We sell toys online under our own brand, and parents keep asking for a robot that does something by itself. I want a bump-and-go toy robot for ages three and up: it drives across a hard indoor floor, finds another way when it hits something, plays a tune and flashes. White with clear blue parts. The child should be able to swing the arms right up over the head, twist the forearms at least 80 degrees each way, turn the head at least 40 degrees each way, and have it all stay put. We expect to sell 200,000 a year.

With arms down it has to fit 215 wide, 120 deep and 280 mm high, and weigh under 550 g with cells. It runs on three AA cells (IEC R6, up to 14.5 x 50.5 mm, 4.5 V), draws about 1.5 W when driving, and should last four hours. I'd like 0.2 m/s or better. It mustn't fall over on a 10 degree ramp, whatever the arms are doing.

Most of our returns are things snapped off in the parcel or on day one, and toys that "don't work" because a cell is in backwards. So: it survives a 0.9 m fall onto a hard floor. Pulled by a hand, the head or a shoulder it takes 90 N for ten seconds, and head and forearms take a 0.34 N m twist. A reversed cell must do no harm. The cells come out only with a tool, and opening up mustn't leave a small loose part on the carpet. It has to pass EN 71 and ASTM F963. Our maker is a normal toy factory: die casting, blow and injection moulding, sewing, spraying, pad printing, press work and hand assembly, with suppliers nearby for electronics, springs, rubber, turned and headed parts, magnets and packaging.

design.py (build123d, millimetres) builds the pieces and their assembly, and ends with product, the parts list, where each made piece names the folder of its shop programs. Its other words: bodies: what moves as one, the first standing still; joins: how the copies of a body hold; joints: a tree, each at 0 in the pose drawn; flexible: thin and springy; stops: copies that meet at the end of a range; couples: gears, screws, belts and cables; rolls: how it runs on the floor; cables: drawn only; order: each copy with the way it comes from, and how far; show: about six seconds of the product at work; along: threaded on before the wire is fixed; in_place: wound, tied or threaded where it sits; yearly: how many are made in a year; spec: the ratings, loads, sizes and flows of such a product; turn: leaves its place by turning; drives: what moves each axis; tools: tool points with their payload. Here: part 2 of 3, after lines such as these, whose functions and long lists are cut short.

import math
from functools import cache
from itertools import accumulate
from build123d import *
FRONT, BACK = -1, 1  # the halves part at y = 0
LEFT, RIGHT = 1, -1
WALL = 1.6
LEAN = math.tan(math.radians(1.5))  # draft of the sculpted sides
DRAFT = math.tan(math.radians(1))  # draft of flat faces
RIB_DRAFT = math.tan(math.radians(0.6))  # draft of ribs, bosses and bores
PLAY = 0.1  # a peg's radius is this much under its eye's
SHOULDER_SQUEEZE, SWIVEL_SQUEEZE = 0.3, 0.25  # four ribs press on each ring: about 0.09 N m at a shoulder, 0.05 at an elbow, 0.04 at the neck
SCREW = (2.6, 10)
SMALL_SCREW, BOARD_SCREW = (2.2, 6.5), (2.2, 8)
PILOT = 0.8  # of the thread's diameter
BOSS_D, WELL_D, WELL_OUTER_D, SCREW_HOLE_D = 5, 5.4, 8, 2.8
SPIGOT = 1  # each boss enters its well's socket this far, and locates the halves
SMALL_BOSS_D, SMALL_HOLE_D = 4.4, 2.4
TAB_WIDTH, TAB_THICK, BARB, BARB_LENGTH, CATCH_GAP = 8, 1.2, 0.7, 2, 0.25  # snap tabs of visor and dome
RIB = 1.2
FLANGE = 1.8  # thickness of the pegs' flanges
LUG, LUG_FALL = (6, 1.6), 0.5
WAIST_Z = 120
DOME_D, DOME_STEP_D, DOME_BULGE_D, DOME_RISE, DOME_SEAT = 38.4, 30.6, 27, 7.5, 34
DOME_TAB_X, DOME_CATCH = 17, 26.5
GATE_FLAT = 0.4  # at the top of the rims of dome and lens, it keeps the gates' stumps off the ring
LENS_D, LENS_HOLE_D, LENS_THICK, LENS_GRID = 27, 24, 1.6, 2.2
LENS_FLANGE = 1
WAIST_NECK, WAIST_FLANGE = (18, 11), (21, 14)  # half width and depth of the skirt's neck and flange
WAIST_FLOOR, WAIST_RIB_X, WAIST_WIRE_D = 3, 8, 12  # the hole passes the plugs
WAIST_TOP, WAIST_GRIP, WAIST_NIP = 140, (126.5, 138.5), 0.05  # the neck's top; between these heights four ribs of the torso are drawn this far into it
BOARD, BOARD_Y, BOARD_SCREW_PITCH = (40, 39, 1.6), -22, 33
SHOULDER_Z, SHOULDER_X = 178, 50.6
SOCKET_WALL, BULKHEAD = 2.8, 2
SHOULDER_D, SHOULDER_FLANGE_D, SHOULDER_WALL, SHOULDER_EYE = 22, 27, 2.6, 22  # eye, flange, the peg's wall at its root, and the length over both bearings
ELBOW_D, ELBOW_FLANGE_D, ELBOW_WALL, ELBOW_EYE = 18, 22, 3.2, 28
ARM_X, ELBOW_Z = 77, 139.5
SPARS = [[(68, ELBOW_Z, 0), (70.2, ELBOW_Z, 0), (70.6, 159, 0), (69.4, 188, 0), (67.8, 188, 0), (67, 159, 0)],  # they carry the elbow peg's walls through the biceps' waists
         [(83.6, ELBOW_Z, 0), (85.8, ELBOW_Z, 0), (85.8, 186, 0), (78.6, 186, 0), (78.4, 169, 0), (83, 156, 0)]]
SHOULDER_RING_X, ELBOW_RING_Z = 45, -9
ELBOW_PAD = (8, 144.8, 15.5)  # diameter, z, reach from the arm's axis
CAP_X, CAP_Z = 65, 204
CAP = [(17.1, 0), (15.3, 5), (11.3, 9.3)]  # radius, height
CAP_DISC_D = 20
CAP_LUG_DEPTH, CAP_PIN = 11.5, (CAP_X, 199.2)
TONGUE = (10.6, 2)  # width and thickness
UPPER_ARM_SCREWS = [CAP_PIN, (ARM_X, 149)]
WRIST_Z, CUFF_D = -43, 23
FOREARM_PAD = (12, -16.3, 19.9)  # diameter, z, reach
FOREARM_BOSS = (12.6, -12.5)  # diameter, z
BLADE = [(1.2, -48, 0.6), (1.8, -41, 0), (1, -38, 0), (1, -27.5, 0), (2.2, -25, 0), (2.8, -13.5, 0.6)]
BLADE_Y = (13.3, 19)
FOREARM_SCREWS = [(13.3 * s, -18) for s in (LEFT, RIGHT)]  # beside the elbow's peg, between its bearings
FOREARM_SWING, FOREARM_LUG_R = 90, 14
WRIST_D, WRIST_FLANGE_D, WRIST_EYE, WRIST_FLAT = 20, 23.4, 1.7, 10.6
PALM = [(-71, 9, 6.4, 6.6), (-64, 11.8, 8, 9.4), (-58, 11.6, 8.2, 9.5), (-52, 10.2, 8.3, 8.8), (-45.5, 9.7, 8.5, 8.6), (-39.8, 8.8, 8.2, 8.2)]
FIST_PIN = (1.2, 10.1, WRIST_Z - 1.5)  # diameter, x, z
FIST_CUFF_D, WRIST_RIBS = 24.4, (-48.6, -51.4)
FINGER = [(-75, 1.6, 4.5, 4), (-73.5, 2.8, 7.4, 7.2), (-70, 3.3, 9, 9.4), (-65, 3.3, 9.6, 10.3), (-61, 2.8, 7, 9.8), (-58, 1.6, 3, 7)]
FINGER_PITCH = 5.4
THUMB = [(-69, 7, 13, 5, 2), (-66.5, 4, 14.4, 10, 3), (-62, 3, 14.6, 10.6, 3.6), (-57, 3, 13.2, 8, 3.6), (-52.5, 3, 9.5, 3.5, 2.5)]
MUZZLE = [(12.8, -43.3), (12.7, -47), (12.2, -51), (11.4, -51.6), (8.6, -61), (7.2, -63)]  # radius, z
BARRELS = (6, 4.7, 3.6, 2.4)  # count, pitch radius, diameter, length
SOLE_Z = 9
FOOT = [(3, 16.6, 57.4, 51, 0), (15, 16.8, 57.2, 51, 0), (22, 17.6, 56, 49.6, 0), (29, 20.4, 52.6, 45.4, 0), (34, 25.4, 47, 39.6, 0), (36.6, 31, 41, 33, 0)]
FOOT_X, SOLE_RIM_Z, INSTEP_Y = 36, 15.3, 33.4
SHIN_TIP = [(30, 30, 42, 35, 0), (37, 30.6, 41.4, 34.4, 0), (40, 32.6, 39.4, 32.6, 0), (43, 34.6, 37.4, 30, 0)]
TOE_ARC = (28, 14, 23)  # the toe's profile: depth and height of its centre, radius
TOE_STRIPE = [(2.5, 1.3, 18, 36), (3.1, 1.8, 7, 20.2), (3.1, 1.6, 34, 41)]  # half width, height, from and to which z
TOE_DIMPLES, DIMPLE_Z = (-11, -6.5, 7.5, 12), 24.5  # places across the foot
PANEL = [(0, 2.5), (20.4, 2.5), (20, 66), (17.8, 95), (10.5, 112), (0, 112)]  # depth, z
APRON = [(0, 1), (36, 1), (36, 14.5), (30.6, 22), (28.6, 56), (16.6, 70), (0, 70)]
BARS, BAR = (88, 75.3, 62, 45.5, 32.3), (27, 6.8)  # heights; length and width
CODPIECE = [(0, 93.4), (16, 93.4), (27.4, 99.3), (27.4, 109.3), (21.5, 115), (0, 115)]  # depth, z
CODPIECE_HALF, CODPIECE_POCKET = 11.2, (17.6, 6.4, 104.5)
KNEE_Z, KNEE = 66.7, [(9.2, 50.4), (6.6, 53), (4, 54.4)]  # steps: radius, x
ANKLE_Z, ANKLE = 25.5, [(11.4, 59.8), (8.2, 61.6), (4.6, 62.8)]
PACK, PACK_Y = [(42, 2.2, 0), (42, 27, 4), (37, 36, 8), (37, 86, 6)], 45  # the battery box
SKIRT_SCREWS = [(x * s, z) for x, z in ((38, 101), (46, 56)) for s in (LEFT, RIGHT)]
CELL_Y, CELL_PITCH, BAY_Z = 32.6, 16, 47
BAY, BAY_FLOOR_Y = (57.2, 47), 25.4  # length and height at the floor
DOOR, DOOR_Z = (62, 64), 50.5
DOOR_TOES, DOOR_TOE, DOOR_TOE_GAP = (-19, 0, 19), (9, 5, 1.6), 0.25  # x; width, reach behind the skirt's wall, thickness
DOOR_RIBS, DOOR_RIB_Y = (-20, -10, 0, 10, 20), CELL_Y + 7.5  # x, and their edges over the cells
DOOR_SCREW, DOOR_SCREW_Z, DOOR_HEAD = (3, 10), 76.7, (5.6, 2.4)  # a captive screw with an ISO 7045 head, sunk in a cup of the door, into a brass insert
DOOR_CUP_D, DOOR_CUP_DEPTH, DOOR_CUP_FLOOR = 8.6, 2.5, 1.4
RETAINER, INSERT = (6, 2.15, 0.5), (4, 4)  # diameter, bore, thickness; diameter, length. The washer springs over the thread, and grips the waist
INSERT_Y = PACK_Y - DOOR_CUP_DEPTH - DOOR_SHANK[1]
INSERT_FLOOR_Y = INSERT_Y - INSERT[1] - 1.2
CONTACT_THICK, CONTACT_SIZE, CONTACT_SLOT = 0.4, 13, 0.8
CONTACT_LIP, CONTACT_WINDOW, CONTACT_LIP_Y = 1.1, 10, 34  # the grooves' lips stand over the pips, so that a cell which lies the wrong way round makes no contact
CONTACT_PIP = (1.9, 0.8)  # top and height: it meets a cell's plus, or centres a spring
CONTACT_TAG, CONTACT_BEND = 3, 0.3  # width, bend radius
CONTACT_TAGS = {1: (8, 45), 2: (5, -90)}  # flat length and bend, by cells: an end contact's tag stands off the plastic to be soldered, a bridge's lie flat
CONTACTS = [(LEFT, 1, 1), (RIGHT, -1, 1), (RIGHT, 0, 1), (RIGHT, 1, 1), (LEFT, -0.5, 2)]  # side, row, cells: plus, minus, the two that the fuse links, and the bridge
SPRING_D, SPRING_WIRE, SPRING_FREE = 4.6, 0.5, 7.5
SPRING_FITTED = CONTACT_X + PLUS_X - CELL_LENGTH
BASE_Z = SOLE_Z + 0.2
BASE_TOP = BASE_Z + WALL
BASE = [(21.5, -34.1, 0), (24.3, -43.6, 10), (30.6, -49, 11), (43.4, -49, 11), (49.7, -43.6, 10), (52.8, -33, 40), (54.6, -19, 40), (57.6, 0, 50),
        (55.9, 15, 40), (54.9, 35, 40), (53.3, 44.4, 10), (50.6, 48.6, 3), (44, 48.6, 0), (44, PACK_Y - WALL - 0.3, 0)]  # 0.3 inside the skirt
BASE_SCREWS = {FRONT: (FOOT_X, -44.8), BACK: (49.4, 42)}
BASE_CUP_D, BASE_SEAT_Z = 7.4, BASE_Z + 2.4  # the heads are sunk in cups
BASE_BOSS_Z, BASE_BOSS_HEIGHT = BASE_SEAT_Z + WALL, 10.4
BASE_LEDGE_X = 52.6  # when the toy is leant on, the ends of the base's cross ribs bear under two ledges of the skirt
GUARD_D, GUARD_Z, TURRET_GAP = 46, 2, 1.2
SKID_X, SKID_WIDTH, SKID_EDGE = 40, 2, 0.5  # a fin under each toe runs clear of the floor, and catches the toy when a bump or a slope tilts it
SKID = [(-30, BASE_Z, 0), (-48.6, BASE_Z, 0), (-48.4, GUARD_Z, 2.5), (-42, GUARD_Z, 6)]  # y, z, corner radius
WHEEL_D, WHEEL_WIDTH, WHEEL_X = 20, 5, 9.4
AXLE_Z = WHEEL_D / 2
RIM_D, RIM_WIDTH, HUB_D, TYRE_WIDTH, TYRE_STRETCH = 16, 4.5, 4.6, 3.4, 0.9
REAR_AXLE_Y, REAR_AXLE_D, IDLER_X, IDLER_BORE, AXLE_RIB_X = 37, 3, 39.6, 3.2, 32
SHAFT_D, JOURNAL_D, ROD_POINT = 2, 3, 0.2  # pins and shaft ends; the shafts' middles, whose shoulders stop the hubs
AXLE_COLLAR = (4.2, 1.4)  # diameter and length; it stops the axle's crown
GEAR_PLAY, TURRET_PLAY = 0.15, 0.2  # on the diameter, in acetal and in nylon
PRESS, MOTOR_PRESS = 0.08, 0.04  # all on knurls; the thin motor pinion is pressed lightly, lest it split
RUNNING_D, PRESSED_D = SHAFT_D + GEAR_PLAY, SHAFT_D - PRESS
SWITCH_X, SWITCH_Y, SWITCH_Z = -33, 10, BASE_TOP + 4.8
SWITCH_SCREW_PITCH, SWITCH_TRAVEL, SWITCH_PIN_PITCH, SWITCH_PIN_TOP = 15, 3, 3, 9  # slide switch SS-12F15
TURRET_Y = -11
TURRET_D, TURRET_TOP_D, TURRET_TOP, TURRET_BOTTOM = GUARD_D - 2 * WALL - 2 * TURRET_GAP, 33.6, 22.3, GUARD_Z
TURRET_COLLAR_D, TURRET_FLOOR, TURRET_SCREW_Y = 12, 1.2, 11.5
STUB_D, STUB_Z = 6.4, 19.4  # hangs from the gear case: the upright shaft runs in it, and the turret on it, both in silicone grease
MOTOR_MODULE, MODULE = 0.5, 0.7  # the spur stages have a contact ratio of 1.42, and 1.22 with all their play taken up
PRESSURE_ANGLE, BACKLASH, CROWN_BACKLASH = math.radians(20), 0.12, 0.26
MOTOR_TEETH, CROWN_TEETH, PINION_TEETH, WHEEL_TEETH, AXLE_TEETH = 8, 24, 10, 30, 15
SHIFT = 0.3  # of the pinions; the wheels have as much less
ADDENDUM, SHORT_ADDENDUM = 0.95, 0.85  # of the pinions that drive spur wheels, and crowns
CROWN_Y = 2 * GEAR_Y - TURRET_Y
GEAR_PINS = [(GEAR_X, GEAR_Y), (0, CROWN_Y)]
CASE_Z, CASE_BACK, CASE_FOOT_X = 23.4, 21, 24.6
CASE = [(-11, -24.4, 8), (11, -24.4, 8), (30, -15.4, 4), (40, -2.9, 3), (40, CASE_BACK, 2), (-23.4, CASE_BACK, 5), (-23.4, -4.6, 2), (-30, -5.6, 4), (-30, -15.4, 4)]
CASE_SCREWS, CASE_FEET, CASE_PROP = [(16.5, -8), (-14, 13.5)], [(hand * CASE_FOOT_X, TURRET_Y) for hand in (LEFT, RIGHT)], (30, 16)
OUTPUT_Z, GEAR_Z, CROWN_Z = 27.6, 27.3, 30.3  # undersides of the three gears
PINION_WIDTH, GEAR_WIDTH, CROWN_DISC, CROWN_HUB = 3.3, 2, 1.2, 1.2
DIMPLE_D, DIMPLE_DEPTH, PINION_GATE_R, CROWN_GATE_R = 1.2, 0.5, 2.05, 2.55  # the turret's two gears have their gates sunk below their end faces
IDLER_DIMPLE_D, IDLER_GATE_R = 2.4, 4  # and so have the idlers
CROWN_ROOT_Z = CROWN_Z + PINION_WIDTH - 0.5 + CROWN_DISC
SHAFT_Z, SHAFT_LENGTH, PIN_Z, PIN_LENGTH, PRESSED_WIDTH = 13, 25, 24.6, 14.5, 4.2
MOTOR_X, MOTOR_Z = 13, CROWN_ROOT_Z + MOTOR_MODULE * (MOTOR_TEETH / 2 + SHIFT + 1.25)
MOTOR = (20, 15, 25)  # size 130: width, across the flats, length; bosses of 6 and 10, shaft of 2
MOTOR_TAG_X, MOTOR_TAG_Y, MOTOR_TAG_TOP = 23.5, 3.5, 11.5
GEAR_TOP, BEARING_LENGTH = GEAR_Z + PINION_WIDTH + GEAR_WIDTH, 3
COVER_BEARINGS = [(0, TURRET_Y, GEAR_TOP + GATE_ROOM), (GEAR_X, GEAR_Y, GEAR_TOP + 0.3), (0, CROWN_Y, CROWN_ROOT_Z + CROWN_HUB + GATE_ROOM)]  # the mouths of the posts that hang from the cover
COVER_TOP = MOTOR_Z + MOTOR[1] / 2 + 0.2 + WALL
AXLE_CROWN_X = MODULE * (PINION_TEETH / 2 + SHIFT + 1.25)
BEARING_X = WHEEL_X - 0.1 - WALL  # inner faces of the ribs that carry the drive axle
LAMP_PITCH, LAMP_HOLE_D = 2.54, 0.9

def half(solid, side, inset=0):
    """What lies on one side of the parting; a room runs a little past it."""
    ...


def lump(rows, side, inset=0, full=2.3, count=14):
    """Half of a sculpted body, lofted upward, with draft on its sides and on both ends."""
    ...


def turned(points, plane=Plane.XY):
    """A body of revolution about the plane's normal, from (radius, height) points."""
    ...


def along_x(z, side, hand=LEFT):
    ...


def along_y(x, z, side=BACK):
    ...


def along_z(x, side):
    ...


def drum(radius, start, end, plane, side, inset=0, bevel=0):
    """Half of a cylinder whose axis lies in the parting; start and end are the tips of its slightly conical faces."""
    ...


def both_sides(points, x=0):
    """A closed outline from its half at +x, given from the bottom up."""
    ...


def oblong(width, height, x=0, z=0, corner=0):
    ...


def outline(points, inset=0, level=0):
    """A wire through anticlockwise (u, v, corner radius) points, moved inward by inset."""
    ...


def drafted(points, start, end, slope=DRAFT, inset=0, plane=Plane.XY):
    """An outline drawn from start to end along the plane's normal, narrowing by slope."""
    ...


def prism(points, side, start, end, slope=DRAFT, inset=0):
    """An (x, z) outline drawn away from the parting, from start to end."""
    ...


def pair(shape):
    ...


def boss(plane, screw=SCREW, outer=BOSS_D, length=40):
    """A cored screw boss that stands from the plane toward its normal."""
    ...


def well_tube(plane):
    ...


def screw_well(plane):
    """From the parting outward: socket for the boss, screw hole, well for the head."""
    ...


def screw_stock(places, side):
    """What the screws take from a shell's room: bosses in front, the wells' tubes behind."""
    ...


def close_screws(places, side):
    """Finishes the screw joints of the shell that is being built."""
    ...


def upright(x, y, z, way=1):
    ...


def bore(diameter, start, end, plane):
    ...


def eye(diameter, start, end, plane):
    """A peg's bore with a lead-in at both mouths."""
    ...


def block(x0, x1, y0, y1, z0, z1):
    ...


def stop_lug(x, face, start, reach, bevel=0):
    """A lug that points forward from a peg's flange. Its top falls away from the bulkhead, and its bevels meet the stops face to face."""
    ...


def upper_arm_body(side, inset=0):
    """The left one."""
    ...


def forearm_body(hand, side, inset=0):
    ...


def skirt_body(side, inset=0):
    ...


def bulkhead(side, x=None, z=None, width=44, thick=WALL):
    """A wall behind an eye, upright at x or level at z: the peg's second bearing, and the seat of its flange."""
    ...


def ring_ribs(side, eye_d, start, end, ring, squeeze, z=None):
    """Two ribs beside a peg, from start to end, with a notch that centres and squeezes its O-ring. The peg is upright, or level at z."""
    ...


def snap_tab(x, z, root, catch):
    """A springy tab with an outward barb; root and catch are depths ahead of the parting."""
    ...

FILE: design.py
def make_chest_dome():
    """Its seat is at y = 0."""
    rim, step, bulge, lens = DOME_D / 2, DOME_STEP_D / 2, DOME_BULGE_D / 2, LENS_D / 2 + 0.1
    with BuildPart() as dome:
        with BuildSketch():
            with BuildLine():
                Polyline((bulge - 1.4, -LENS_THICK - 0.05), (lens, -LENS_THICK - 0.05), (lens + 0.05, 0), (rim, 0), (rim - 0.05, -WALL), (step, -WALL),
                         (step - 0.4, -3.1), (bulge + 0.3, -3.1), (bulge, -2.7))
                TangentArc((0, -DOME_RISE), (bulge, -2.7), tangent=(1, 0))
                TangentArc((0, 1.4 - DOME_RISE), (bulge - 1.4, -LENS_THICK - 0.05), tangent=(1, 0))
                Line((0, -DOME_RISE), (0, 1.4 - DOME_RISE))
            make_face()
        revolve(axis=Axis.Y)
        add(pair(block(DOME_TAB_X, rim + 1, -3, 1, -TAB_WIDTH / 2 - 0.5, TAB_WIDTH / 2 + 0.5)), mode=Mode.SUBTRACT)  # notches over the barbs
        add(block(-rim, rim, -3, 1, rim - GATE_FLAT, rim + 1), mode=Mode.SUBTRACT)
        add(pair(snap_tab(DOME_TAB_X, 0, 0, DOME_CATCH - DOME_SEAT)))
    return dome.part


def make_lens():
    """A diffuser with a diamond grid of V grooves. The dome stands on its flange, and the dome's tabs clock it."""
    with BuildPart() as lens:
        Cylinder(LENS_D / 2, LENS_THICK, align=(Align.CENTER, Align.CENTER, Align.MIN))
        for angle in (45, 135):
            with BuildSketch(Plane.XZ.rotated((0, 0, angle))):
                with GridLocations(LENS_GRID, 0, 11, 1):
                    Polygon((0, LENS_THICK - 0.2), (1, LENS_THICK + 0.04), (-1, LENS_THICK + 0.04), align=None)
            extrude(amount=LENS_D, both=True, mode=Mode.SUBTRACT)
        with BuildSketch():
            Circle(DOME_D / 2)
            with GridLocations(2 * DOME_TAB_X - TAB_THICK, 0, 2, 1):
                Rectangle(TAB_THICK + 2 * BARB + 0.2, TAB_WIDTH + 0.3, mode=Mode.SUBTRACT)
            with Locations((0, DOME_D / 2)):
                Rectangle(DOME_D, 2 * GATE_FLAT, mode=Mode.SUBTRACT)
        extrude(amount=LENS_FLANGE)
    return lens.part


# ================================================================ arms
@cache
def upper_arm_half(side):
    """The left one."""
    elbow = along_z(ARM_X, side)
    with BuildPart() as room:
        add(upper_arm_body(side, WALL))
        add(screw_stock(UPPER_ARM_SCREWS, side), mode=Mode.SUBTRACT)
        add(prism(oblong(4, 2, CAP_X, CAP_Z - 2.4), side, TONGUE[1] + 0.2, 14, -RIB_DRAFT), mode=Mode.SUBTRACT)  # ties the upper boss to the wall
        for up in (-1, 1):  # these carry the shoulder peg's walls on into the shell
            add(prism(oblong(34, RIB, SHOULDER_X + 17.8, SHOULDER_Z + up * (SHOULDER_D - SHOULDER_WALL) / 2), side, -1, 24, -RIB_DRAFT), mode=Mode.SUBTRACT)
        add([prism(spar, side, -1, 24, -RIB_DRAFT) for spar in SPARS], mode=Mode.SUBTRACT)
        floor = prism(oblong(30, ELBOW_WALL, ARM_X, ELBOW_Z + ELBOW_WALL / 2), side, -1, 16, -DRAFT)  # the elbow peg's root
        add(floor - bore(ELBOW_D - 2 * (PLAY + ELBOW_WALL), ELBOW_Z - 1, ELBOW_Z + 5, elbow), mode=Mode.SUBTRACT)
        low, high = ELBOW_Z - ELBOW_EYE - 1, UPPER_ARM_SCREWS[1][1] - 2
        add(prism(oblong(WALL, high - low, ARM_X, (low + high) / 2), side, -1, 16, -RIB_DRAFT), mode=Mode.SUBTRACT)  # a web along that peg, up to the screw
    with BuildPart() as shell:
        add(upper_arm_body(side))
        add(drum(ELBOW_PAD[0] / 2, ARM_X - ELBOW_PAD[2], ARM_X + ELBOW_PAD[2], along_x(ELBOW_PAD[1], side), side, 0, 0.4))
        if side == FRONT:
            add(turned([(0, 8), (4.5, 8), (4.4, CAP_LUG_DEPTH + 0.1), (3.8, CAP_LUG_DEPTH + 0.8), (3.2, CAP_LUG_DEPTH + 0.8), (2.6, CAP_LUG_DEPTH + 1.4),
                        (0, CAP_LUG_DEPTH + 1.5)], along_y(*CAP_PIN, FRONT)))  # the stud on the lug
            add(stop_lug(ARM_X, ELBOW_Z - ELBOW_EYE, ELBOW_D / 2, FOREARM_LUG_R))
        add(room.part, mode=Mode.SUBTRACT)
        if side == FRONT:
            add(block(CAP_X - TONGUE[0] / 2 - 0.15, CAP_X + TONGUE[0] / 2 + 0.15, -TONGUE[1] - 0.2, 1, CAP_Z - WALL - 0.4, CAP_Z + 1), mode=Mode.SUBTRACT)  # slot for the cap's tongue
        close_screws(UPPER_ARM_SCREWS, side)
    return shell.part


def make_left_upper_arm_front():
    return upper_arm_half(FRONT)


def make_left_upper_arm_back():
    return upper_arm_half(BACK)


def make_right_upper_arm_front():
    return mirror(upper_arm_half(FRONT), Plane.YZ)


def make_right_upper_arm_back():
    return mirror(upper_arm_half(BACK), Plane.YZ)


def make_shoulder_cap():
    (rim, _), middle, (top, height) = CAP
    pin_z, (width, thick) = CAP_PIN[1] - CAP_Z, TONGUE
    with BuildPart() as room:
        with BuildSketch(Plane.XZ):
            with BuildLine():
                ThreePointArc((rim - WALL, 0), (middle[0] - 1.6, middle[1] - 0.5), (top - 0.6, height - WALL))
                Polyline((top - 0.6, height - WALL), (0, height - WALL), (0, 0), (rim - WALL, 0))
            make_face()
        revolve(axis=Axis.Z)
        add(pair(drafted(oblong(RIB, 2 * rim, width / 2), 0, height, -RIB_DRAFT)), mode=Mode.SUBTRACT)  # ribs that stand on the lug, and take a twist to the tongue's edges
        add(drafted(oblong(width, thick, z=-thick / 2), 0, height, -RIB_DRAFT), mode=Mode.SUBTRACT)
    with BuildPart() as cap:
        with BuildSketch(Plane.XZ):
            with BuildLine():
                ThreePointArc((rim, 0.8), middle, (top, height))
                Polyline((top, height), (CAP_DISC_D / 2, height), (CAP_DISC_D / 2 - 0.2, height + 0.4), (0, height + 0.5), (0, 0), (rim, 0), (rim, 0.8))
            make_face()
        revolve(axis=Axis.Z)
        add(room.part, mode=Mode.SUBTRACT)
        with BuildSketch(Plane.XZ) as tongue:
            with Locations((0, pin_z / 2)):
                Rectangle(width, -pin_z)
            with Locations((0, pin_z)):
                Circle(width / 2)
        add(extrude(tongue.sketch, thick, mode=Mode.PRIVATE) & drafted(oblong(width, thick, z=-thick / 2), 0, pin_z - width, RIB_DRAFT))
        add(bore(BOSS_D + 0.2, -3, 3, along_y(0, pin_z)), mode=Mode.SUBTRACT)
    return cap.part


def forearm_half(hand, side):
    axis = along_z(0, side)
    with BuildPart() as room:
        add(forearm_body(hand, side, WALL))
        add(screw_stock(FOREARM_SCREWS, side), mode=Mode.SUBTRACT)
        add([bulkhead(side, z=-ELBOW_EYE, thick=BULKHEAD), *ring_ribs(side, ELBOW_D, 1 - ELBOW_EYE, ELBOW_RING_Z + 3.6, ELBOW_RING_Z, SWIVEL_SQUEEZE)], mode=Mode.SUBTRACT)
        if side == FRONT:
            add([prism(oblong(5, RIB, x + math.copysign(4.5, x), z), side, 1, 16, -RIB_DRAFT) for x, z in FOREARM_SCREWS], mode=Mode.SUBTRACT)  # tie the bosses to the wall
        else:
            add(pair(prism(oblong(WALL, 4, FOREARM_LUG_R - 1, -ELBOW_EYE - 1), side, LUG[0] / 2, 20, -RIB_DRAFT)), mode=Mode.SUBTRACT)  # the swivel's stop ribs
            add(prism(oblong(11, 4, z=WRIST_Z + WRIST_EYE), side, WRIST_FLAT + 0.15, 20, -RIB_DRAFT), mode=Mode.SUBTRACT)  # keys the hand's flat
    with BuildPart() as shell:
        add(forearm_body(hand, side))
        add(drum(FOREARM_PAD[0] / 2, -FOREARM_PAD[2], FOREARM_PAD[2], along_x(FOREARM_PAD[1], side), side, 0, 0.5))
        if (hand, side) == (LEFT, FRONT):
            r = FOREARM_BOSS[0] / 2
            add(turned([(0, 12), (r + 0.2, 12), (r, 17.6), (r - 0.8, 18.4), (4, 18.4), (3.8, 18), (3, 18), (2.6, 18.8), (0, 19)], along_y(0, FOREARM_BOSS[1], FRONT)))
            add(prism(oblong(4.4, 4.6, z=-2.9, corner=0.6), side, 11, 15.8))
        if (hand, side) == (RIGHT, FRONT):
            add(blade())
        add(room.part, mode=Mode.SUBTRACT)
        add([eye(ELBOW_D, -ELBOW_EYE, -0.4, axis), bore(WRIST_D, WRIST_Z - 1, WRIST_Z + WRIST_EYE + 0.5, axis)], mode=Mode.SUBTRACT)
        close_screws(FOREARM_SCREWS, side)
    return shell.part


def blade():
    """The right forearm's trim, which runs on over the muzzle."""
    with BuildPart() as trim:
        add(prism(both_sides(BLADE), FRONT, BLADE_Y[1], BLADE_Y[0], -0.3))
        with BuildSketch(Plane.YZ):
            Polygon((-BLADE_Y[1] - 0.5, BLADE[2][1] + 1), (-BLADE_Y[1] - 1, BLADE[0][1] - 3), (-BLADE_Y[0] - 1, BLADE[0][1] - 3), align=None)
        extrude(amount=6, both=True, mode=Mode.SUBTRACT)
    return trim.part


def make_left_forearm_front():
    return forearm_half(LEFT, FRONT)


def make_left_forearm_back():
    return forearm_half(LEFT, BACK)


def make_right_forearm_front():
    return forearm_half(RIGHT, FRONT)


def make_right_forearm_back():
    return forearm_half(RIGHT, BACK)


def wrist_profile():
    """From the cuff up: the neck that the forearm closes on, and its flange."""
    neck, flange, z = WRIST_D / 2 - PLAY, WRIST_FLANGE_D / 2, WRIST_Z + WRIST_EYE + 0.1
    return [(neck, WRIST_Z - 0.1), (neck, z), (flange, z + 0.1), (flange, z + FLANGE - 0.3), (flange - 0.3, z + FLANGE)], z + FLANGE


@cache
def fist_body(side, inset=0):
    finger = lump(FINGER, side, inset, 3, 10)
    with BuildPart() as body:
        add([lump(PALM, side, inset, 2.6), lump(THUMB, side, inset, 2.4, 10)])
        with Locations([((k - 1.5) * FINGER_PITCH, 0, 0.8 * (k in (0, 3))) for k in range(4)]):
            add(finger)
    return body.part


def fist_half(side):
    wrist, top = wrist_profile()
    cuff, (pin, x, z) = FIST_CUFF_D / 2, FIST_PIN
    with BuildPart() as fist:
        add(fist_body(side))
        add([lump([(level - 0.9, 10.8, 9.2, 9.4), (level + 0.9, 10.8, 9.2, 9.4)], side, 0, 2.6, 2) for level in WRIST_RIBS])
        add(half(turned([(0, WRIST_Z - 3.6), (cuff - 0.8, WRIST_Z - 3), (cuff, WRIST_Z - 2.2), (cuff, WRIST_Z - 0.2), *wrist, (0, top + 0.6)], along_z(0, side)), side))
        add([fist_body(side, WALL), prism(oblong(4, 4, -WRIST_FLAT - 2, top - 1), side, -1, 12, -RIB_DRAFT)], mode=Mode.SUBTRACT)
        if side == FRONT:
            add(pair(bore(pin, -1, 1.5, along_y(x, z))))
        else:
            add(pair(bore(pin + 0.06, -1, 2, along_y(x, z))), mode=Mode.SUBTRACT)
    return fist.part


def make_fist_palm():
    return fist_half(FRONT)


def make_fist_back():
    return fist_half(BACK)


def make_muzzle():
    wrist, top = wrist_profile()
    count, pitch, diameter, length = BARRELS
    tip, bore_r = MUZZLE[-1][1], WRIST_D / 2 - 1.3
    with BuildPart() as muzzle:
        with BuildSketch(Plane.XZ):
            with BuildLine():
                Polyline((0, tip), *MUZZLE[::-1], *wrist, (bore_r + 0.2, top), (bore_r, MUZZLE[3][1] - 2), (MUZZLE[-1][0] - 0.8, tip + WALL), (0, tip + WALL), close=True)
            make_face()
        revolve(axis=Axis.Z)
        add(block(-15, 15, WRIST_FLAT, 15, WRIST_Z + 1, top + 1), mode=Mode.SUBTRACT)
        with Locations((0, 0, tip)), PolarLocations(pitch, count):
            Cylinder(diameter / 2, length, align=(Align.CENTER, Align.CENTER, Align.MAX))
            Cylinder(diameter / 2 - 1, length, align=(Align.CENTER, Align.CENTER, Align.MAX), mode=Mode.SUBTRACT)
    return muzzle.part


# ================================================================ skirt
def toe_stripe(width, height, low, high):
    depth, z, radius = TOE_ARC
    with BuildPart() as stripe:
        with BuildSketch(Plane.XY.offset(z)) as section:
            Polygon(*[(FOOT_X + u, -depth - radius - v) for u, v in ((width, height), (width + 4, height - 6), (-width - 4, height - 6), (-width, height))], align=None)
        revolve(axis=Axis((0, -depth, z), (-1, 0, 0)), revolution_arc=90)
        extrude(section.sketch, z, dir=(0, 0, -1))
        add(prism(oblong(20, high - low, FOOT_X, (low + high) / 2), FRONT, depth - 2, 60, LEAN), mode=Mode.INTERSECT)
    return stripe.part


def foot_trim():
    """On the left foot: the sole's rim, the arch over the instep, the toe stripe and its tip on the shin."""
    with BuildPart() as trim:
        add(prism(oblong(50, 20, FOOT_X, SOLE_RIM_Z - 10), FRONT, 3, 60, RIB_DRAFT))
        add(prism(oblong(49, 50, FOOT_X, 20), FRONT, 3, INSTEP_Y))
        add(lump(FOOT, FRONT, -0.9, 3.3), mode=Mode.INTERSECT)
        add([toe_stripe(*step) for step in TOE_STRIPE])
        add(lump(SHIN_TIP, FRONT, 0, 4.5, 6))
    return trim.part


def toe_dimples():
    """Almond-shaped dents, as a V-edged wheel of radius 10 would press them."""
    foot, wheels = lump(FOOT, FRONT, 0, 3.3), []
    for x in TOE_DIMPLES:
        point, normal = min(foot.find_intersection_points(Axis((FOOT_X + x, 0, DIMPLE_Z), (0, -1, 0))), key=lambda hit: hit[0].Y)
        wheels.append(turned([(6, -1.6), (9, -1.6), (10, 0), (9, 1.6), (6, 1.6)], Plane(point + normal * 9.3, x_dir=normal, z_dir=normal.cross(Vector(0, 0, 1)))))
    return wheels


def panel_bar(z):
    """An oblong bar with bevelled edges, on whichever facet of panel or apron lies foremost at that height."""
    facets = [(Vector(0, -d0, z0), Vector(0, d0 - d1, z1 - z0)) for profile in (PANEL, APRON) for (d0, z0), (d1, z1) in zip(profile, profile[1:]) if z0 < z < z1]
    point, up = min(((start + way * ((z - start.Z) / way.Z), way.normalized()) for start, way in facets), key=lambda facet: facet[0].Y)
    return drafted(oblong(*BAR, corner=BAR[1] / 2 - 0.1), -0.3, 0.8, 1.1, -0.4, Plane(point, x_dir=(1, 0, 0), z_dir=Vector(1, 0, 0).cross(up)))


def base_boss(side):
    """An upright boss that is webbed to the wall along the pull."""
    (x, y), r = BASE_SCREWS[side], SCREW[0]
    with BuildPart() as post:
        with BuildSketch(Plane.XY.offset(BASE_BOSS_Z)):
            with Locations((x, y)):
                Circle(r)
            Polygon(*[(x - r, y), (x + r, y), (x + r + 8 * LEAN, y + side * 8), (x - r - 8 * LEAN, y + side * 8)][::side], align=None)
        extrude(amount=BASE_BOSS_HEIGHT)
    return post.part


def base_pilots(side):
    r, (x, y), end = PILOT * SCREW[0] / 2, BASE_SCREWS[side], BASE_BOSS_Z + BASE_BOSS_HEIGHT - RIB
    return pair(turned([(0, SOLE_Z - 1), (r, SOLE_Z - 1), (r, BASE_BOSS_Z), (r - 0.09, end), (0, end)], Plane((x, y, 0))))


def cell_z(row):
    return BAY_Z + row * CELL_PITCH


def bay_ribs():
    """Low dividers between the cells."""
    length = BAY[0] - 2 * CONTACT_SLOT - CONTACT_LIP
    return [prism(oblong(length, 1.3, z=cell_z(row)), BACK, BAY_FLOOR_Y - 0.2, CONTACT_LIP_Y - 0.4, RIB_DRAFT) for row in (-0.5, 0.5)]


def contact_grooves(hand):
    """Lips along an end of the bay: each plate slides down behind two or three of them."""
    end, depth, floor = hand * BAY[0] / 2, CONTACT_SLOT + CONTACT_LIP, BAY_FLOOR_Y - 0.2
    with BuildPart() as lips:
        add(prism(oblong(2 * depth - 0.6, BAY[1] + 1, end - hand * 0.3, BAY_Z), BACK, floor, CONTACT_LIP_Y, RIB_DRAFT))
        for row, cells in [(row, cells) for side, row, cells in CONTACTS if side == hand]:
            add(prism(oblong(CONTACT_SLOT + 3, contact_width(cells) + 0.3, end + hand * (3 - CONTACT_SLOT) / 2, cell_z(row)), BACK, floor, PACK_Y, -RIB_DRAFT), mode=Mode.SUBTRACT)
        add([prism(oblong(8, CONTACT_WINDOW, end, cell_z(row)), BACK, floor, PACK_Y, -RIB_DRAFT) for row in (-1, 0, 1)], mode=Mode.SUBTRACT)
    return lips.part


def insert_boss():
    """Tied to the bay's wall under it."""
    start, r = INSERT_FLOOR_Y - RIB, INSERT[0]
    post = turned([(0, start), (r, start), (r + 0.1, INSERT_Y), (0, INSERT_Y)], along_y(0, DOOR_SCREW_Z))
    return post + prism(oblong(5, 4, z=DOOR_SCREW_Z - r), BACK, start, INSERT_Y, -RIB_DRAFT)

def contact_slots():
    """Where the contacts' tags pass the bay's floor."""
    x = BAY[0] / 2 - CONTACT_SLOT / 2
    return [prism(oblong(CONTACT_SLOT, CONTACT_TAG + 0.2, x * hand, cell_z(row)), BACK, BAY_FLOOR_Y - WALL - 1, BAY_FLOOR_Y + 0.1, 0)
            for hand in (LEFT, RIGHT) for row in (-1, 0, 1)]


def door_windows():
    low, (width, _, thick) = DOOR_Z - DOOR[1] / 2, DOOR_TOE
    return [block(x - width / 2 - 0.3, x + width / 2 + 0.3, PACK_Y - WALL - thick - 1, PACK_Y - WALL, low - 3, low + 3.3) for x in DOOR_TOES]


def skirt_half(side):
    flange_z, brace_z = WAIST_Z + WAIST_FLOOR + 0.3, WAIST_Z - 7
    with BuildPart() as room:
        add(skirt_body(side, WALL))
        add(screw_stock(SKIRT_SCREWS, side), mode=Mode.SUBTRACT)
        add(pair(base_boss(side)), mode=Mode.SUBTRACT)
        add(pair(prism(oblong(RIB, WAIST_TOP - brace_z, WAIST_RIB_X, (WAIST_TOP + brace_z) / 2), side, WAIST_NECK[1] - 6, 30, -RIB_DRAFT)), mode=Mode.SUBTRACT)  # these brace the neck
        if side == FRONT:
            add(pair(prism(oblong(8, RIB, BASE_LEDGE_X + 4, BASE_TOP + 0.4 + RIB / 2), side, 2, 38, -RIB_DRAFT)), mode=Mode.SUBTRACT)
        else:
            add(pair(prism(oblong(1.4, 7, AXLE_RIB_X, AXLE_Z + IDLER_BORE / 2 + 3.55), side, REAR_AXLE_Y - 3, PACK_Y, -RIB_DRAFT)), mode=Mode.SUBTRACT)  # these bear on the rear axle
            add(insert_boss(), mode=Mode.SUBTRACT)
    with BuildPart() as shell:
        add(skirt_body(side))
        add(lump([(z, WAIST_FLANGE[0], WAIST_FLANGE[1], WAIST_FLANGE[1]) for z in (flange_z, flange_z + FLANGE + 0.3)], side, 0, 4, 3))
        for z, steps in ((KNEE_Z, KNEE), (ANKLE_Z, ANKLE)):
            for radius, x in steps[1:]:
                add(pair(drum(radius, x - 5, x, along_x(z, side), side, 0, 0.7)))
        if side == FRONT:
            add(pair(foot_trim()))
            add([dimple for wheel in toe_dimples() for dimple in pair(wheel)], mode=Mode.SUBTRACT)
            add([panel_bar(z) for z in BARS])
            add(prism(oblong(*CODPIECE_POCKET[:2], z=CODPIECE_POCKET[2], corner=0.6), side, CODPIECE[2][0] - 0.6, 30, -0.3), mode=Mode.SUBTRACT)
        add(room.part, mode=Mode.SUBTRACT)
        split(bisect_by=Plane.XY.offset(SOLE_Z))
        add([bore(WAIST_WIRE_D, WAIST_TOP - 3, WAIST_TOP + 1, along_z(0, side)), *base_pilots(side)], mode=Mode.SUBTRACT)
        if side == BACK:
            add([*bay_ribs(), contact_grooves(LEFT), contact_grooves(RIGHT)])
            add([*contact_slots(), *door_windows(), bore(INSERT[0], INSERT_FLOOR_Y, PACK_Y, along_y(0, DOOR_SCREW_Z))], mode=Mode.SUBTRACT)
        close_screws(SKIRT_SCREWS, side)
    return shell.part


def make_skirt_front():
    return skirt_half(FRONT)


def make_skirt_back():
    return skirt_half(BACK)


# ================================================================ battery door, contacts and base
def make_battery_door():
    """Its outer face is at y = 0."""
    low, inside, cup = -DOOR[1] / 2, -WALL, along_y(0, DOOR_SCREW_Z - DOOR_Z, FRONT)
    hook, head, floor = inside - DOOR_TOE_GAP, DOOR_HEAD[0] / 2 + 0.25, DOOR_CUP_DEPTH + DOOR_CUP_FLOOR
    width, reach, thick = DOOR_TOE
    with BuildPart() as door:
        add(prism(oblong(*DOOR, corner=2), BACK, inside, 0, DRAFT, 0.2))
        with BuildSketch(Plane.YZ):  # toes that hook behind the skirt's wall
            Polygon((inside, low + 2.5), (hook - thick, low + 2.3), (hook - thick, low - reach), (hook - 0.4, low - reach), (hook, low - reach + 0.8), (hook, low + 0.2),
                    (inside, low + 0.2), align=None)
        toe = extrude(amount=width / 2, both=True, mode=Mode.PRIVATE)
        with Locations([(x, 0, 0) for x in DOOR_TOES]):
            add(toe)
        ribs = [oblong(RIB, BAY[1] - 1.4, x, BAY_Z - DOOR_Z) for x in DOOR_RIBS]  # from toes to screw: they keep the cells down, and the door flat under them in a fall
        ribs += [oblong(DOOR_RIBS[-1] - DOOR_RIBS[0], RIB, z=cell_z(row) - DOOR_Z) for row in (-0.5, 0.5)]
        add([prism(rib, BACK, inside, DOOR_RIB_Y - PACK_Y, RIB_DRAFT) for rib in ribs])
        with Locations([(0, 0, z) for z in (10, 13, 16)]):  # thumb grip
            Cylinder(0.5, 14, rotation=(0, 90, 0))
        add(turned([(0, WALL), (DOOR_CUP_D / 2, WALL), (DOOR_CUP_D / 2 - 0.05, floor), (0, floor)], cup))
        add([turned([(0, 0), (head + 0.05, 0), (head, DOOR_CUP_DEPTH), (0, DOOR_CUP_DEPTH)], cup), bore(DOOR_SCREW[0] + 0.4, 0, floor, cup)], mode=Mode.SUBTRACT)
    return door.part


def contact_width(cells):
    return CONTACT_SIZE + (cells - 1) * CELL_PITCH


def contact_stations(cells):
    """Where the cells' axes meet the plate."""
    return [((k - (cells - 1) / 2) * CELL_PITCH, CELL_Y - BAY_FLOOR_Y) for k in range(cells)]


def contact_outline(cells):
    """The plate stands on y = 0, and a tag for each cell hangs under it."""
    side, length = contact_width(cells) / 2, CONTACT_TAGS[cells][0]
    tags = [(x + u * CONTACT_TAG / 2, v, r) for x, _ in contact_stations(cells) for u, v, r in ((-1, 0, 0.2), (-1, -length, 0.3), (1, -length, 0.3), (1, 0, 0.2))]
    return [(-side, 0, 0.5), *tags, (side, 0, 0.5), (side, CONTACT_SIZE, 1.5), (-side, CONTACT_SIZE, 1.5)]


def contact_blank(cells):
    top, height = CONTACT_PIP[0] / 2, CONTACT_PIP[1]
    with BuildPart() as blank:
        with BuildSketch():
            add(Face(outline(contact_outline(cells))))
        extrude(amount=CONTACT_THICK)
        for level, mode in ((CONTACT_THICK, Mode.ADD), (0, Mode.SUBTRACT)):  # embossed pips
            with Locations([(x, y, level) for x, y in contact_stations(cells)]):
                Cone(top + height, top, height, align=(Align.CENTER, Align.CENTER, Align.MIN), mode=mode)
    return blank.part


def tag_bend(cells, x=0):
    """Where a tag's bend begins behind the bay's floor, the bend's axis and angle, and the length of the straight end."""
    length, angle = CONTACT_TAGS[cells]
    straight, level, way = (WALL, -CONTACT_BEND, 1) if angle > 0 else (WALL + 0.02 - CONTACT_BEND, CONTACT_THICK + CONTACT_BEND, -1)
    return straight, Axis((x, -straight, level), (way, 0, 0)), abs(angle), length - straight - math.radians(abs(angle)) * (CONTACT_BEND + CONTACT_THICK / 2)


def contact(cells):
    """As fitted: each tag passes the bay's floor and is bent aside behind it."""
    with BuildPart() as part:
        add(contact_blank(cells))
        for x, _ in contact_stations(cells):
            straight, axis, angle, leg = tag_bend(cells, x)
            add(block(x - CONTACT_TAG, x + CONTACT_TAG, -straight, -CONTACT_SIZE, -1, 1), mode=Mode.SUBTRACT)
            with BuildSketch(Plane.XZ.offset(straight)) as root:
                with Locations((x, CONTACT_THICK / 2)):
                    Rectangle(CONTACT_TAG, CONTACT_THICK)
            revolve(axis=axis, revolution_arc=angle)
            extrude(root.face().moved(Plane.XZ.offset(straight).location).rotate(axis, angle), leg)
    return part.part


def make_end_contact():
    return contact(1)


def make_bridge_contact():
    return contact(2)


def make_cell_spring():
    with BuildPart() as spring:
        with BuildSketch():
            Circle(SPRING_D / 2)
            Circle(SPRING_D / 2 - SPRING_WIRE, mode=Mode.SUBTRACT)
        extrude(amount=SPRING_FITTED)
    return spring.part


def toe_skid():
    """The left one."""
    with BuildPart() as skid:
        with BuildSketch(Plane.YZ.offset(SKID_X)):
            add(Face(outline(SKID)))
        extrude(amount=SKID_WIDTH, both=True)
        add(drafted(oblong(SKID_WIDTH, 120, SKID_X), BASE_Z, 0), mode=Mode.INTERSECT)
        flanks = skid.faces().sort_by(Axis.X)
        fillet([edge for flank in (flanks[0], flanks[-1]) for edge in flank.edges().sort_by(Axis.Z)[:-1]], SKID_EDGE)
    return skid.part


def make_base_plate():
    """The guard ring rises to the gear case, and two ribs carry the turret's load from there to the skirt."""
    guard, groove, rise = GUARD_D / 2, IDLER_BORE / 2, CASE_Z - BASE_TOP
    cups = [upright(x * hand, y, 0) for x, y in BASE_SCREWS.values() for hand in (LEFT, RIGHT)]
    with BuildPart() as rib:
        with BuildSketch(Plane.XZ.offset(-TURRET_Y)):
            Polygon((CASE_FOOT_X + 1.8, BASE_TOP), (BASE_LEDGE_X - 0.6, BASE_TOP), (BASE_LEDGE_X - 0.8, BASE_TOP + 4), (CASE_FOOT_X + 4, CASE_Z - 0.4), (CASE_FOOT_X + 1.8, CASE_Z - 0.4), align=None)
        extrude(amount=2, both=True)
        add(drafted(oblong(2 * BASE_LEDGE_X, WALL, z=TURRET_Y), BASE_TOP, CASE_Z, RIB_DRAFT), mode=Mode.INTERSECT)
    with BuildPart() as base:
        with BuildSketch(Plane.XY.offset(BASE_Z)):
            add(Face(outline(both_sides(BASE))))
        extrude(amount=WALL)
        add(turned([(0, CASE_Z), (guard - RIB_DRAFT * rise, CASE_Z), (guard, BASE_TOP), (guard, BASE_Z), (guard - 0.1, GUARD_Z + 0.5), (guard - 0.6, GUARD_Z), (0, GUARD_Z)], upright(0, TURRET_Y, 0)))
        add(turned([(0, 0), (guard - WALL, 0), (guard - WALL + RIB_DRAFT * 30, 30), (0, 30)], upright(0, TURRET_Y, 0)), mode=Mode.SUBTRACT)
        add(drafted(oblong(GUARD_D, 20, z=TURRET_Y - guard), BASE_TOP, CASE_Z + 1, -DRAFT), mode=Mode.SUBTRACT)  # open at the front, where the apron slopes over it
        add(drafted(oblong(2 * IDLER_X, 2 * (groove + 1.4), z=REAR_AXLE_Y), BASE_Z, AXLE_Z - groove - WALL))  # the rear axle's trough
        with BuildSketch(Plane.YZ):
            with Locations((REAR_AXLE_Y, AXLE_Z + 2)):
                SlotCenterToCenter(4, IDLER_BORE, rotation=90)
        extrude(amount=IDLER_X, both=True, mode=Mode.SUBTRACT)
        add(pair(block(IDLER_X - 0.8, IDLER_X + WHEEL_WIDTH + 0.8, REAR_AXLE_Y - WHEEL_D / 2 - 1, 60, 0, 20)), mode=Mode.SUBTRACT)  # notches for the idlers
        add([*(boss(upright(x, y, CASE_Z, -1), length=rise) for x, y in CASE_FEET), *pair(rib.part), *pair(toe_skid())])
        add(turned([(0, BASE_TOP), (1.5, BASE_TOP), (1.2, CASE_Z), (0, CASE_Z)], upright(*CASE_PROP, 0)))  # under the motor
        for way in (-1, 1):
            place = upright(SWITCH_X, SWITCH_Y + way * SWITCH_SCREW_PITCH / 2, SWITCH_Z, -1)
            add(boss(place, SMALL_SCREW, SMALL_BOSS_D, SWITCH_Z - BASE_Z))
            add(bore(PILOT * SMALL_SCREW[0], 0, 8, place), mode=Mode.SUBTRACT)
        add(block(SWITCH_X - 2, SWITCH_X + 2, SWITCH_Y - 3.6, SWITCH_Y + 3.6, 0, SWITCH_Z), mode=Mode.SUBTRACT)  # slot for the switch's knob
        add([turned([(0, BASE_TOP), (BASE_CUP_D / 2, BASE_TOP), (BASE_CUP_D / 2 - 0.05, BASE_BOSS_Z), (0, BASE_BOSS_Z)], cup) for cup in cups])
        add([bore(diameter, 0, depth, cup) for cup in cups for diameter, depth in ((WELL_D, BASE_SEAT_Z), (SCREW_HOLE_D, BASE_BOSS_Z))], mode=Mode.SUBTRACT)
    return base.part


# ================================================================ gears, wheels and shafts
def involute(angle):
    return math.tan(angle) - angle


def half_tooth(teeth, module, shift, radius):
    """Half a tooth's thickness at that radius, as an angle."""
    base = module * teeth / 2 * math.cos(PRESSURE_ANGLE)
    return (math.pi / 2 + 2 * shift * math.tan(PRESSURE_ANGLE) - BACKLASH / 2 / module) / teeth + involute(PRESSURE_ANGLE) - involute(math.acos(min(base / radius, 1)))


def spur(teeth, module=MODULE, addendum=ADDENDUM):
    """An involute wheel's outline, with a tooth on +x."""
    shift, addendum = (SHIFT, addendum) if teeth < 17 else (-SHIFT, 1)
    pitch = module * teeth / 2
    root, tip = pitch + module * (shift - 1.25), pitch + module * (shift + addendum)
    start = max(root, pitch * math.cos(PRESSURE_ANGLE))
    flank = [(r, half_tooth(teeth, module, shift, r)) for r in (start, (start + tip) / 2, tip)]
    at = lambda r, a: (r * math.cos(a), r * math.sin(a))
    edges, foot, land = [], flank[0][1], flank[2][1]
    for a in (math.tau * k / teeth for k in range(teeth)):
        for way in (-1, 1):
            edges.append(Edge.make_three_point_arc(*[at(r, a + way * turn) for r, turn in flank]))
            if start > root:
                edges.append(Edge.make_line(at(root, a + way * foot), at(start, a + way * foot)))
        edges += [Edge.make_line(at(tip, a - land), at(tip, a + land)), Edge.make_line(at(root, a + foot), at(root, a + math.tau / teeth - foot))]
    return Face(Wire(edges))


def crown_radii(teeth, module):
    return module * (teeth / 2 - 0.1), module * (teeth / 2 + 1.7)


def crown_tooth(teeth, pinion, module):
    """A face-gear tooth on +x, standing on z = 0: at each radius it is the rack that meshes with the pinion there."""
    axis, height, sections = module * (pinion / 2 + SHIFT + 1.25), 2.1 * module, []
    for radius in crown_radii(teeth, module):
        rolling, pitch = radius * pinion / teeth, math.tau * radius / teeth
        slope = math.tan(math.acos(module * teeth / 2 * math.cos(PRESSURE_ANGLE) / radius))
        width = lambda z: (pitch - CROWN_BACKLASH) / 2 - rolling * half_tooth(pinion, module, SHIFT, rolling) - (z - axis + rolling) * slope
        knee = max(0.1, (width(0) - pitch / 2 + 0.12) / slope)
        tip = min(height, (width(0) - 0.1) / slope)
        side = [(width(knee), -0.2), (width(knee), knee), (width(tip), tip)]
        sections.append(Wire.make_polygon([(radius, y, z) for y, z in side + [(-y, z) for y, z in side[::-1]]]))
    return Solid.make_loft(sections, ruled=True)


def shaft_hole(diameter, start, end):
    """A bore with a lead-in at both mouths."""
    r = diameter / 2
    return turned([(0, start), (r + 0.15, start), (r, start + 0.3), (r, end - 0.3), (r + 0.15, end), (0, end)])


def pinion(teeth, module, hole_d):
    with BuildPart() as gear:
        with BuildSketch():
            add(spur(teeth, module, SHORT_ADDENDUM))
        extrude(amount=PRESSED_WIDTH)
        add(shaft_hole(hole_d, 0, PRESSED_WIDTH), mode=Mode.SUBTRACT)
    return gear.part


def make_motor_pinion():
    return pinion(MOTOR_TEETH, MOTOR_MODULE, SHAFT_D - MOTOR_PRESS)


def make_turret_pinion():
    with BuildPart() as gear:
        add(pinion(PINION_TEETH, MODULE, PRESSED_D))
        with Locations((PINION_GATE_R, 0, PRESSED_WIDTH)):
            Hole(DIMPLE_D / 2, DIMPLE_DEPTH)
    return gear.part


def make_crown_gear():
    root = CROWN_ROOT_Z - CROWN_Z
    with BuildPart() as gear:
        with BuildSketch():
            add(spur(PINION_TEETH))
        extrude(amount=root - CROWN_DISC)
        add([bore(2 * crown_radii(CROWN_TEETH, MOTOR_MODULE)[1] + 0.2, root - CROWN_DISC, root, Plane.XY), bore(HUB_D, root, root + CROWN_HUB, Plane.XY)])
        with Locations((0, 0, root)), PolarLocations(0, CROWN_TEETH):
            add(crown_tooth(CROWN_TEETH, MOTOR_TEETH, MOTOR_MODULE))
        add(shaft_hole(RUNNING_D, 0, root + CROWN_HUB), mode=Mode.SUBTRACT)
    return gear.part


def make_compound_gear():
    with BuildPart() as gear:
        with BuildSketch():
            add(spur(PINION_TEETH))
        extrude(amount=PINION_WIDTH)
        with BuildSketch(Plane.XY.offset(PINION_WIDTH)):
            add(spur(WHEEL_TEETH))
        extrude(amount=GEAR_WIDTH)
        add(shaft_hole(RUNNING_D, 0, PINION_WIDTH + GEAR_WIDTH), mode=Mode.SUBTRACT)
    return gear.part


def make_output_gear():
    with BuildPart() as gear:
        with BuildSketch():
            add(spur(WHEEL_TEETH))
        extrude(amount=GEAR_WIDTH + 0.5)
        add(bore(2 * SHAFT_D, 0, 5, Plane.XY))
        add(shaft_hole(PRESSED_D, 0, 5), mode=Mode.SUBTRACT)
    return gear.part


def make_axle_crown():
    """Its teeth stand on z = 0, and its hub bears on the turret's rib."""
    hub, r = AXLE_CROWN_X - BEARING_X + 0.1, JOURNAL_D
    with BuildPart() as gear:
        add([bore(2 * crown_radii(AXLE_TEETH, MODULE)[1] + 0.15, -CROWN_DISC, 0, Plane.XY), turned([(0, hub), (r - 0.1, hub), (r, -1), (0, -1)])])
        with PolarLocations(0, AXLE_TEETH):
            add(crown_tooth(AXLE_TEETH, PINION_TEETH, MODULE))
        add(shaft_hole(JOURNAL_D - PRESS, hub, 0), mode=Mode.SUBTRACT)
        with Locations((CROWN_GATE_R, 0, hub)):
            Hole(DIMPLE_D / 2, DIMPLE_DEPTH)
    return gear.part


def wheel(rim, hole_d):
    """A dished wheel: web on z = 0, the given rim, and a hub that stands proud of it."""
    hub, inner = hole_d / 2 + 1.35, rim[-1][0] - 1.3
    with BuildPart() as part:
        with BuildSketch(Plane.XZ):
            Polygon((0, 0), *rim, (inner, RIM_WIDTH), (inner - 0.1, 1.4), (hub + 0.1, 1.4), (hub, WHEEL_WIDTH), (0, WHEEL_WIDTH), align=None)
        revolve(axis=Axis.Z)
        add(shaft_hole(hole_d, 0, WHEEL_WIDTH), mode=Mode.SUBTRACT)
    return part.part


def make_drive_wheel():
    r = RIM_D / 2
    return wheel([(r + 1, 0), (r + 1, 1), (r + 0.04, 1), (r, RIM_WIDTH - 0.3), (r - 0.2, RIM_WIDTH)], PRESSED_D)


def make_idler():
    """It is loose on its axle, and its web runs against the side of the base's notch."""
    r = WHEEL_D / 2
    with BuildPart() as idler:
        add(wheel([(r - 0.5, 0), (r - 0.1, 0.5), (r, RIM_WIDTH / 2), (r - 0.1, RIM_WIDTH - 0.5), (r - 0.4, RIM_WIDTH)], IDLER_BORE))
        with Locations((IDLER_GATE_R, 0, 0)):
            Hole(IDLER_DIMPLE_D / 2, DIMPLE_DEPTH)
    return idler.part


def make_tyre():
    """It is stretched over the rim, which swells its tread by 0.3 a side; drawn as moulded"""
    with BuildPart() as tyre:
        with BuildSketch():
            Circle(WHEEL_D / 2)
            Circle((RIM_D - TYRE_STRETCH) / 2, mode=Mode.SUBTRACT)
        extrude(amount=TYRE_WIDTH)
        fillet(tyre.edges().filter_by(GeomType.CIRCLE).group_by(SortBy.RADIUS)[-1], 0.8)
    return tyre.part


def rod_profile(steps):
    """(radius, z) round a rod with pointed ends, from the diameter of each step and where it ends."""
    points = [(d / 2, z) for (d, end), start in zip(steps, [0, *(end for _, end in steps)]) for z in (start, end)]
    (first, _), (last, length) = points[0], points[-1]
    return [(0, 0), (first - ROD_POINT, 0), (first, ROD_POINT), *points[1:-1], (last, length - ROD_POINT), (last - ROD_POINT, length), (0, length)]


def rod(steps):
    with BuildPart() as part:
        with BuildSketch(Plane.XZ):
            Polygon(*rod_profile(steps), align=None)
        revolve(axis=Axis.Z)
    return part.part


DRIVE_AXLE_LENGTH, REAR_AXLE_LENGTH = 2 * (WHEEL_X + WHEEL_WIDTH), 2 * (IDLER_X + WHEEL_WIDTH)
CROWN_SEAT = DRIVE_AXLE_LENGTH / 2 + AXLE_CROWN_X
GEAR_PIN, REAR_AXLE = [(SHAFT_D, PIN_LENGTH)], [(REAR_AXLE_D, REAR_AXLE_LENGTH)]
UPRIGHT_SHAFT = [(SHAFT_D, PRESSED_WIDTH), (JOURNAL_D, OUTPUT_Z - SHAFT_Z), (SHAFT_D, SHAFT_LENGTH)]
DRIVE_AXLE = [(SHAFT_D, WHEEL_WIDTH), (JOURNAL_D, CROWN_SEAT - AXLE_COLLAR[1]), (AXLE_COLLAR[0], CROWN_SEAT), (JOURNAL_D, DRIVE_AXLE_LENGTH - WHEEL_WIDTH), (SHAFT_D, DRIVE_AXLE_LENGTH)]


def make_gear_pin():
    return rod(GEAR_PIN)


def make_upright_shaft():
    return rod(UPRIGHT_SHAFT)


def make_drive_axle():
    return rod(DRIVE_AXLE)


def make_rear_axle():
    return rod(REAR_AXLE)


# ================================================================ turret and gearbox
def axle_ribs(way):
    """From the axle's level up (1) or down (-1)."""
    return pair(drafted(oblong(WALL - 0.2, 11, BEARING_X + WALL / 2), AXLE_Z - way, AXLE_Z + way * 12, -RIB_DRAFT))


def axle_bore():
    return bore(JOURNAL_D + TURRET_PLAY, -WHEEL_X, WHEEL_X, along_x(AXLE_Z, BACK))


def make_turret():
    """Its socket runs on the gear case's stub, and its collar carries the front of the toy."""
    r, top, socket, collar, roof = TURRET_D / 2, TURRET_TOP_D / 2, (STUB_D + TURRET_PLAY) / 2, TURRET_COLLAR_D / 2, TURRET_TOP - WALL
    hang, socket_floor = SHAFT_Z + PRESSED_WIDTH + 0.2, STUB_Z - 0.3
    places = [upright(0, way * TURRET_SCREW_Y, AXLE_Z - SPIGOT) for way in (-1, 1)]
    with BuildPart() as room:
        with BuildSketch(Plane.XZ):
            Polygon((0, AXLE_Z), (r - WALL, AXLE_Z), (r - WALL - 0.03, AXLE_Z + 1), (top - 1.2, roof), (socket + 1.5, roof), (socket + 1.4, hang), (0, hang), align=None)
        revolve(axis=Axis.Z)
        add(axle_ribs(1), mode=Mode.SUBTRACT)
    with BuildPart() as turret:
        with BuildSketch(Plane.XZ):
            Polygon((0, AXLE_Z), (r, AXLE_Z), (r - 0.03, AXLE_Z + 1.2), (top + 0.2, TURRET_TOP - 0.6), (top - 0.4, TURRET_TOP), (collar, TURRET_TOP),
                    (collar - 0.1, CASE_Z), (socket + 0.3, CASE_Z), (socket, CASE_Z - 0.3), (socket - 0.04, socket_floor), (0, socket_floor), align=None)
        revolve(axis=Axis.Z)
        add(room.part, mode=Mode.SUBTRACT)
        add([boss(place, length=roof - AXLE_Z + SPIGOT) for place in places])
        add([shaft_hole(JOURNAL_D + TURRET_PLAY, hang, socket_floor), axle_bore()], mode=Mode.SUBTRACT)
    return turret.part


def make_turret_cover():
    r, floor = TURRET_D / 2, TURRET_BOTTOM + TURRET_FLOOR
    places = [upright(0, way * TURRET_SCREW_Y, AXLE_Z, -1) for way in (-1, 1)]
    with BuildPart() as room:
        with BuildSketch(Plane.XZ):
            Polygon((0, floor), (r - WALL - 0.7, floor), (r - WALL - 0.1, floor + 0.6), (r - WALL, AXLE_Z), (0, AXLE_Z), align=None)
        revolve(axis=Axis.Z)
        add([*axle_ribs(-1), *map(well_tube, places)], mode=Mode.SUBTRACT)
    with BuildPart() as cover:
        with BuildSketch(Plane.XZ):
            Polygon((0, TURRET_BOTTOM), (r - 1.4, TURRET_BOTTOM), (r - 0.2, TURRET_BOTTOM + 1.2), (r, AXLE_Z), (0, AXLE_Z), align=None)
        revolve(axis=Axis.Z)
        add(room.part, mode=Mode.SUBTRACT)
        add(pair(block(WHEEL_X, WHEEL_X + WHEEL_WIDTH + 0.5, -9, 9, 0, floor + 0.1)), mode=Mode.SUBTRACT)  # the wheels' slots
        add([axle_bore(), *map(screw_well, places)], mode=Mode.SUBTRACT)
    return cover.part


def case_body(end, inset=0):
    """From the motor's axis, where case and cover part, down or up to end."""
    return drafted(CASE, MOTOR_Z, end + math.copysign(inset, MOTOR_Z - end), DRAFT, inset)


def motor_rib(end):
    """The wall that takes the motor's front boss."""
    return drafted(oblong(1.2, MOTOR[0] + 1.6, MOTOR_X - 0.8, CROWN_Y + 0.4), MOTOR_Z, end, -RIB_DRAFT)


def motor_seats():
    axis = Plane((MOTOR_X, CROWN_Y, MOTOR_Z), x_dir=(0, 1, 0), z_dir=(1, 0, 0))
    return [bore(6.1, -2, 0, axis), bore(10.1, MOTOR[2] - 1, MOTOR[2] + 3, axis)]


def post(x, y, start, end, diameter=HUB_D):
    taper = RIB_DRAFT * abs(end - start)
    return turned([(0, start), (diameter / 2 + taper, start), (diameter / 2, end), (0, end)], upright(x, y, 0))


def make_gear_case():
    floor, stub = CASE_Z + WALL, STUB_D / 2
    with BuildPart() as case:
        add(case_body(CASE_Z))
        add(case_body(CASE_Z, WALL), mode=Mode.SUBTRACT)
        add([post(0, TURRET_Y, floor, OUTPUT_Z - 0.2, STUB_D), *(post(x, y, floor, z - 0.1) for (x, y), z in zip(GEAR_PINS, (GEAR_Z, CROWN_Z))), motor_rib(floor)])
        add(turned([(0, STUB_Z), (stub - 0.34, STUB_Z), (stub - 0.04, STUB_Z + 0.3), (stub, CASE_Z), (0, CASE_Z)], upright(0, TURRET_Y, 0)))
        add([drafted(oblong(1.2, 11, MOTOR_X + x, CROWN_Y), MOTOR_Z - MOTOR[1] / 2 - 0.15, floor, -RIB_DRAFT) for x in (5, 20)])  # under the motor's flat
        add([boss(upright(x, y, MOTOR_Z + SPIGOT, -1), length=MOTOR_Z + SPIGOT - floor) for x, y in CASE_SCREWS])
        add([*motor_seats(), shaft_hole(JOURNAL_D + GEAR_PLAY, STUB_Z, OUTPUT_Z - 0.2).moved(Pos(0, TURRET_Y))], mode=Mode.SUBTRACT)
        for (x, y), z in zip(GEAR_PINS, (GEAR_Z, CROWN_Z)):  # the pins are pressed to the floors of these holes
            add(turned([(0, PIN_Z), (PRESSED_D / 2, PIN_Z), (PRESSED_D / 2, z - 0.4), (PRESSED_D / 2 + 0.2, z), (0, z)], upright(x, y, 0)), mode=Mode.SUBTRACT)
        add([bore(SCREW_HOLE_D, CASE_Z, floor, upright(x, y, 0)) for x, y in CASE_FEET], mode=Mode.SUBTRACT)
    return case.part


def make_gear_cover():
    roof = COVER_TOP - WALL
    places = [upright(x, y, MOTOR_Z) for x, y in CASE_SCREWS]
    with BuildPart() as room:
        add(case_body(COVER_TOP, WALL))
        add([*map(well_tube, places)], mode=Mode.SUBTRACT)
    with BuildPart() as cover:
        add(case_body(COVER_TOP))
        add(room.part, mode=Mode.SUBTRACT)
        add([motor_rib(roof), *(post(x, y, roof, z) for x, y, z in COVER_BEARINGS)])
        for x, y, z in COVER_BEARINGS:  # short bearings without draft, and over them the posts are cored from outside
            r, end = RUNNING_D / 2, z + BEARING_LENGTH
            add(turned([(0, z), (r + 0.3, z), (r, z + 0.4), (r, end), (r + 0.2, end), (r + 0.35, COVER_TOP), (0, COVER_TOP)], upright(x, y, 0)), mode=Mode.SUBTRACT)
        add([*motor_seats(), *map(screw_well, places)], mode=Mode.SUBTRACT)
        add(block(MOTOR_X + MOTOR_TAG_X - 2.5, MOTOR_X + MOTOR_TAG_X + 1.3, CROWN_Y - 6, CROWN_Y + 6, roof - 0.1, COVER_TOP + 1), mode=Mode.SUBTRACT)  # window for the motor's tags
    return cover.part


# ================================================================ board and bought parts
def make_sound_board():
    with BuildPart() as board:
        with BuildSketch():
            Rectangle(*BOARD[:2])
            with GridLocations(0, BOARD_SCREW_PITCH, 1, 2):
                Circle(SMALL_HOLE_D / 2, mode=Mode.SUBTRACT)
            with GridLocations(LAMP_PITCH, 0, 2, 1):
                Circle(LAMP_HOLE_D / 2, mode=Mode.SUBTRACT)
        extrude(amount=BOARD[2])
    return board.part
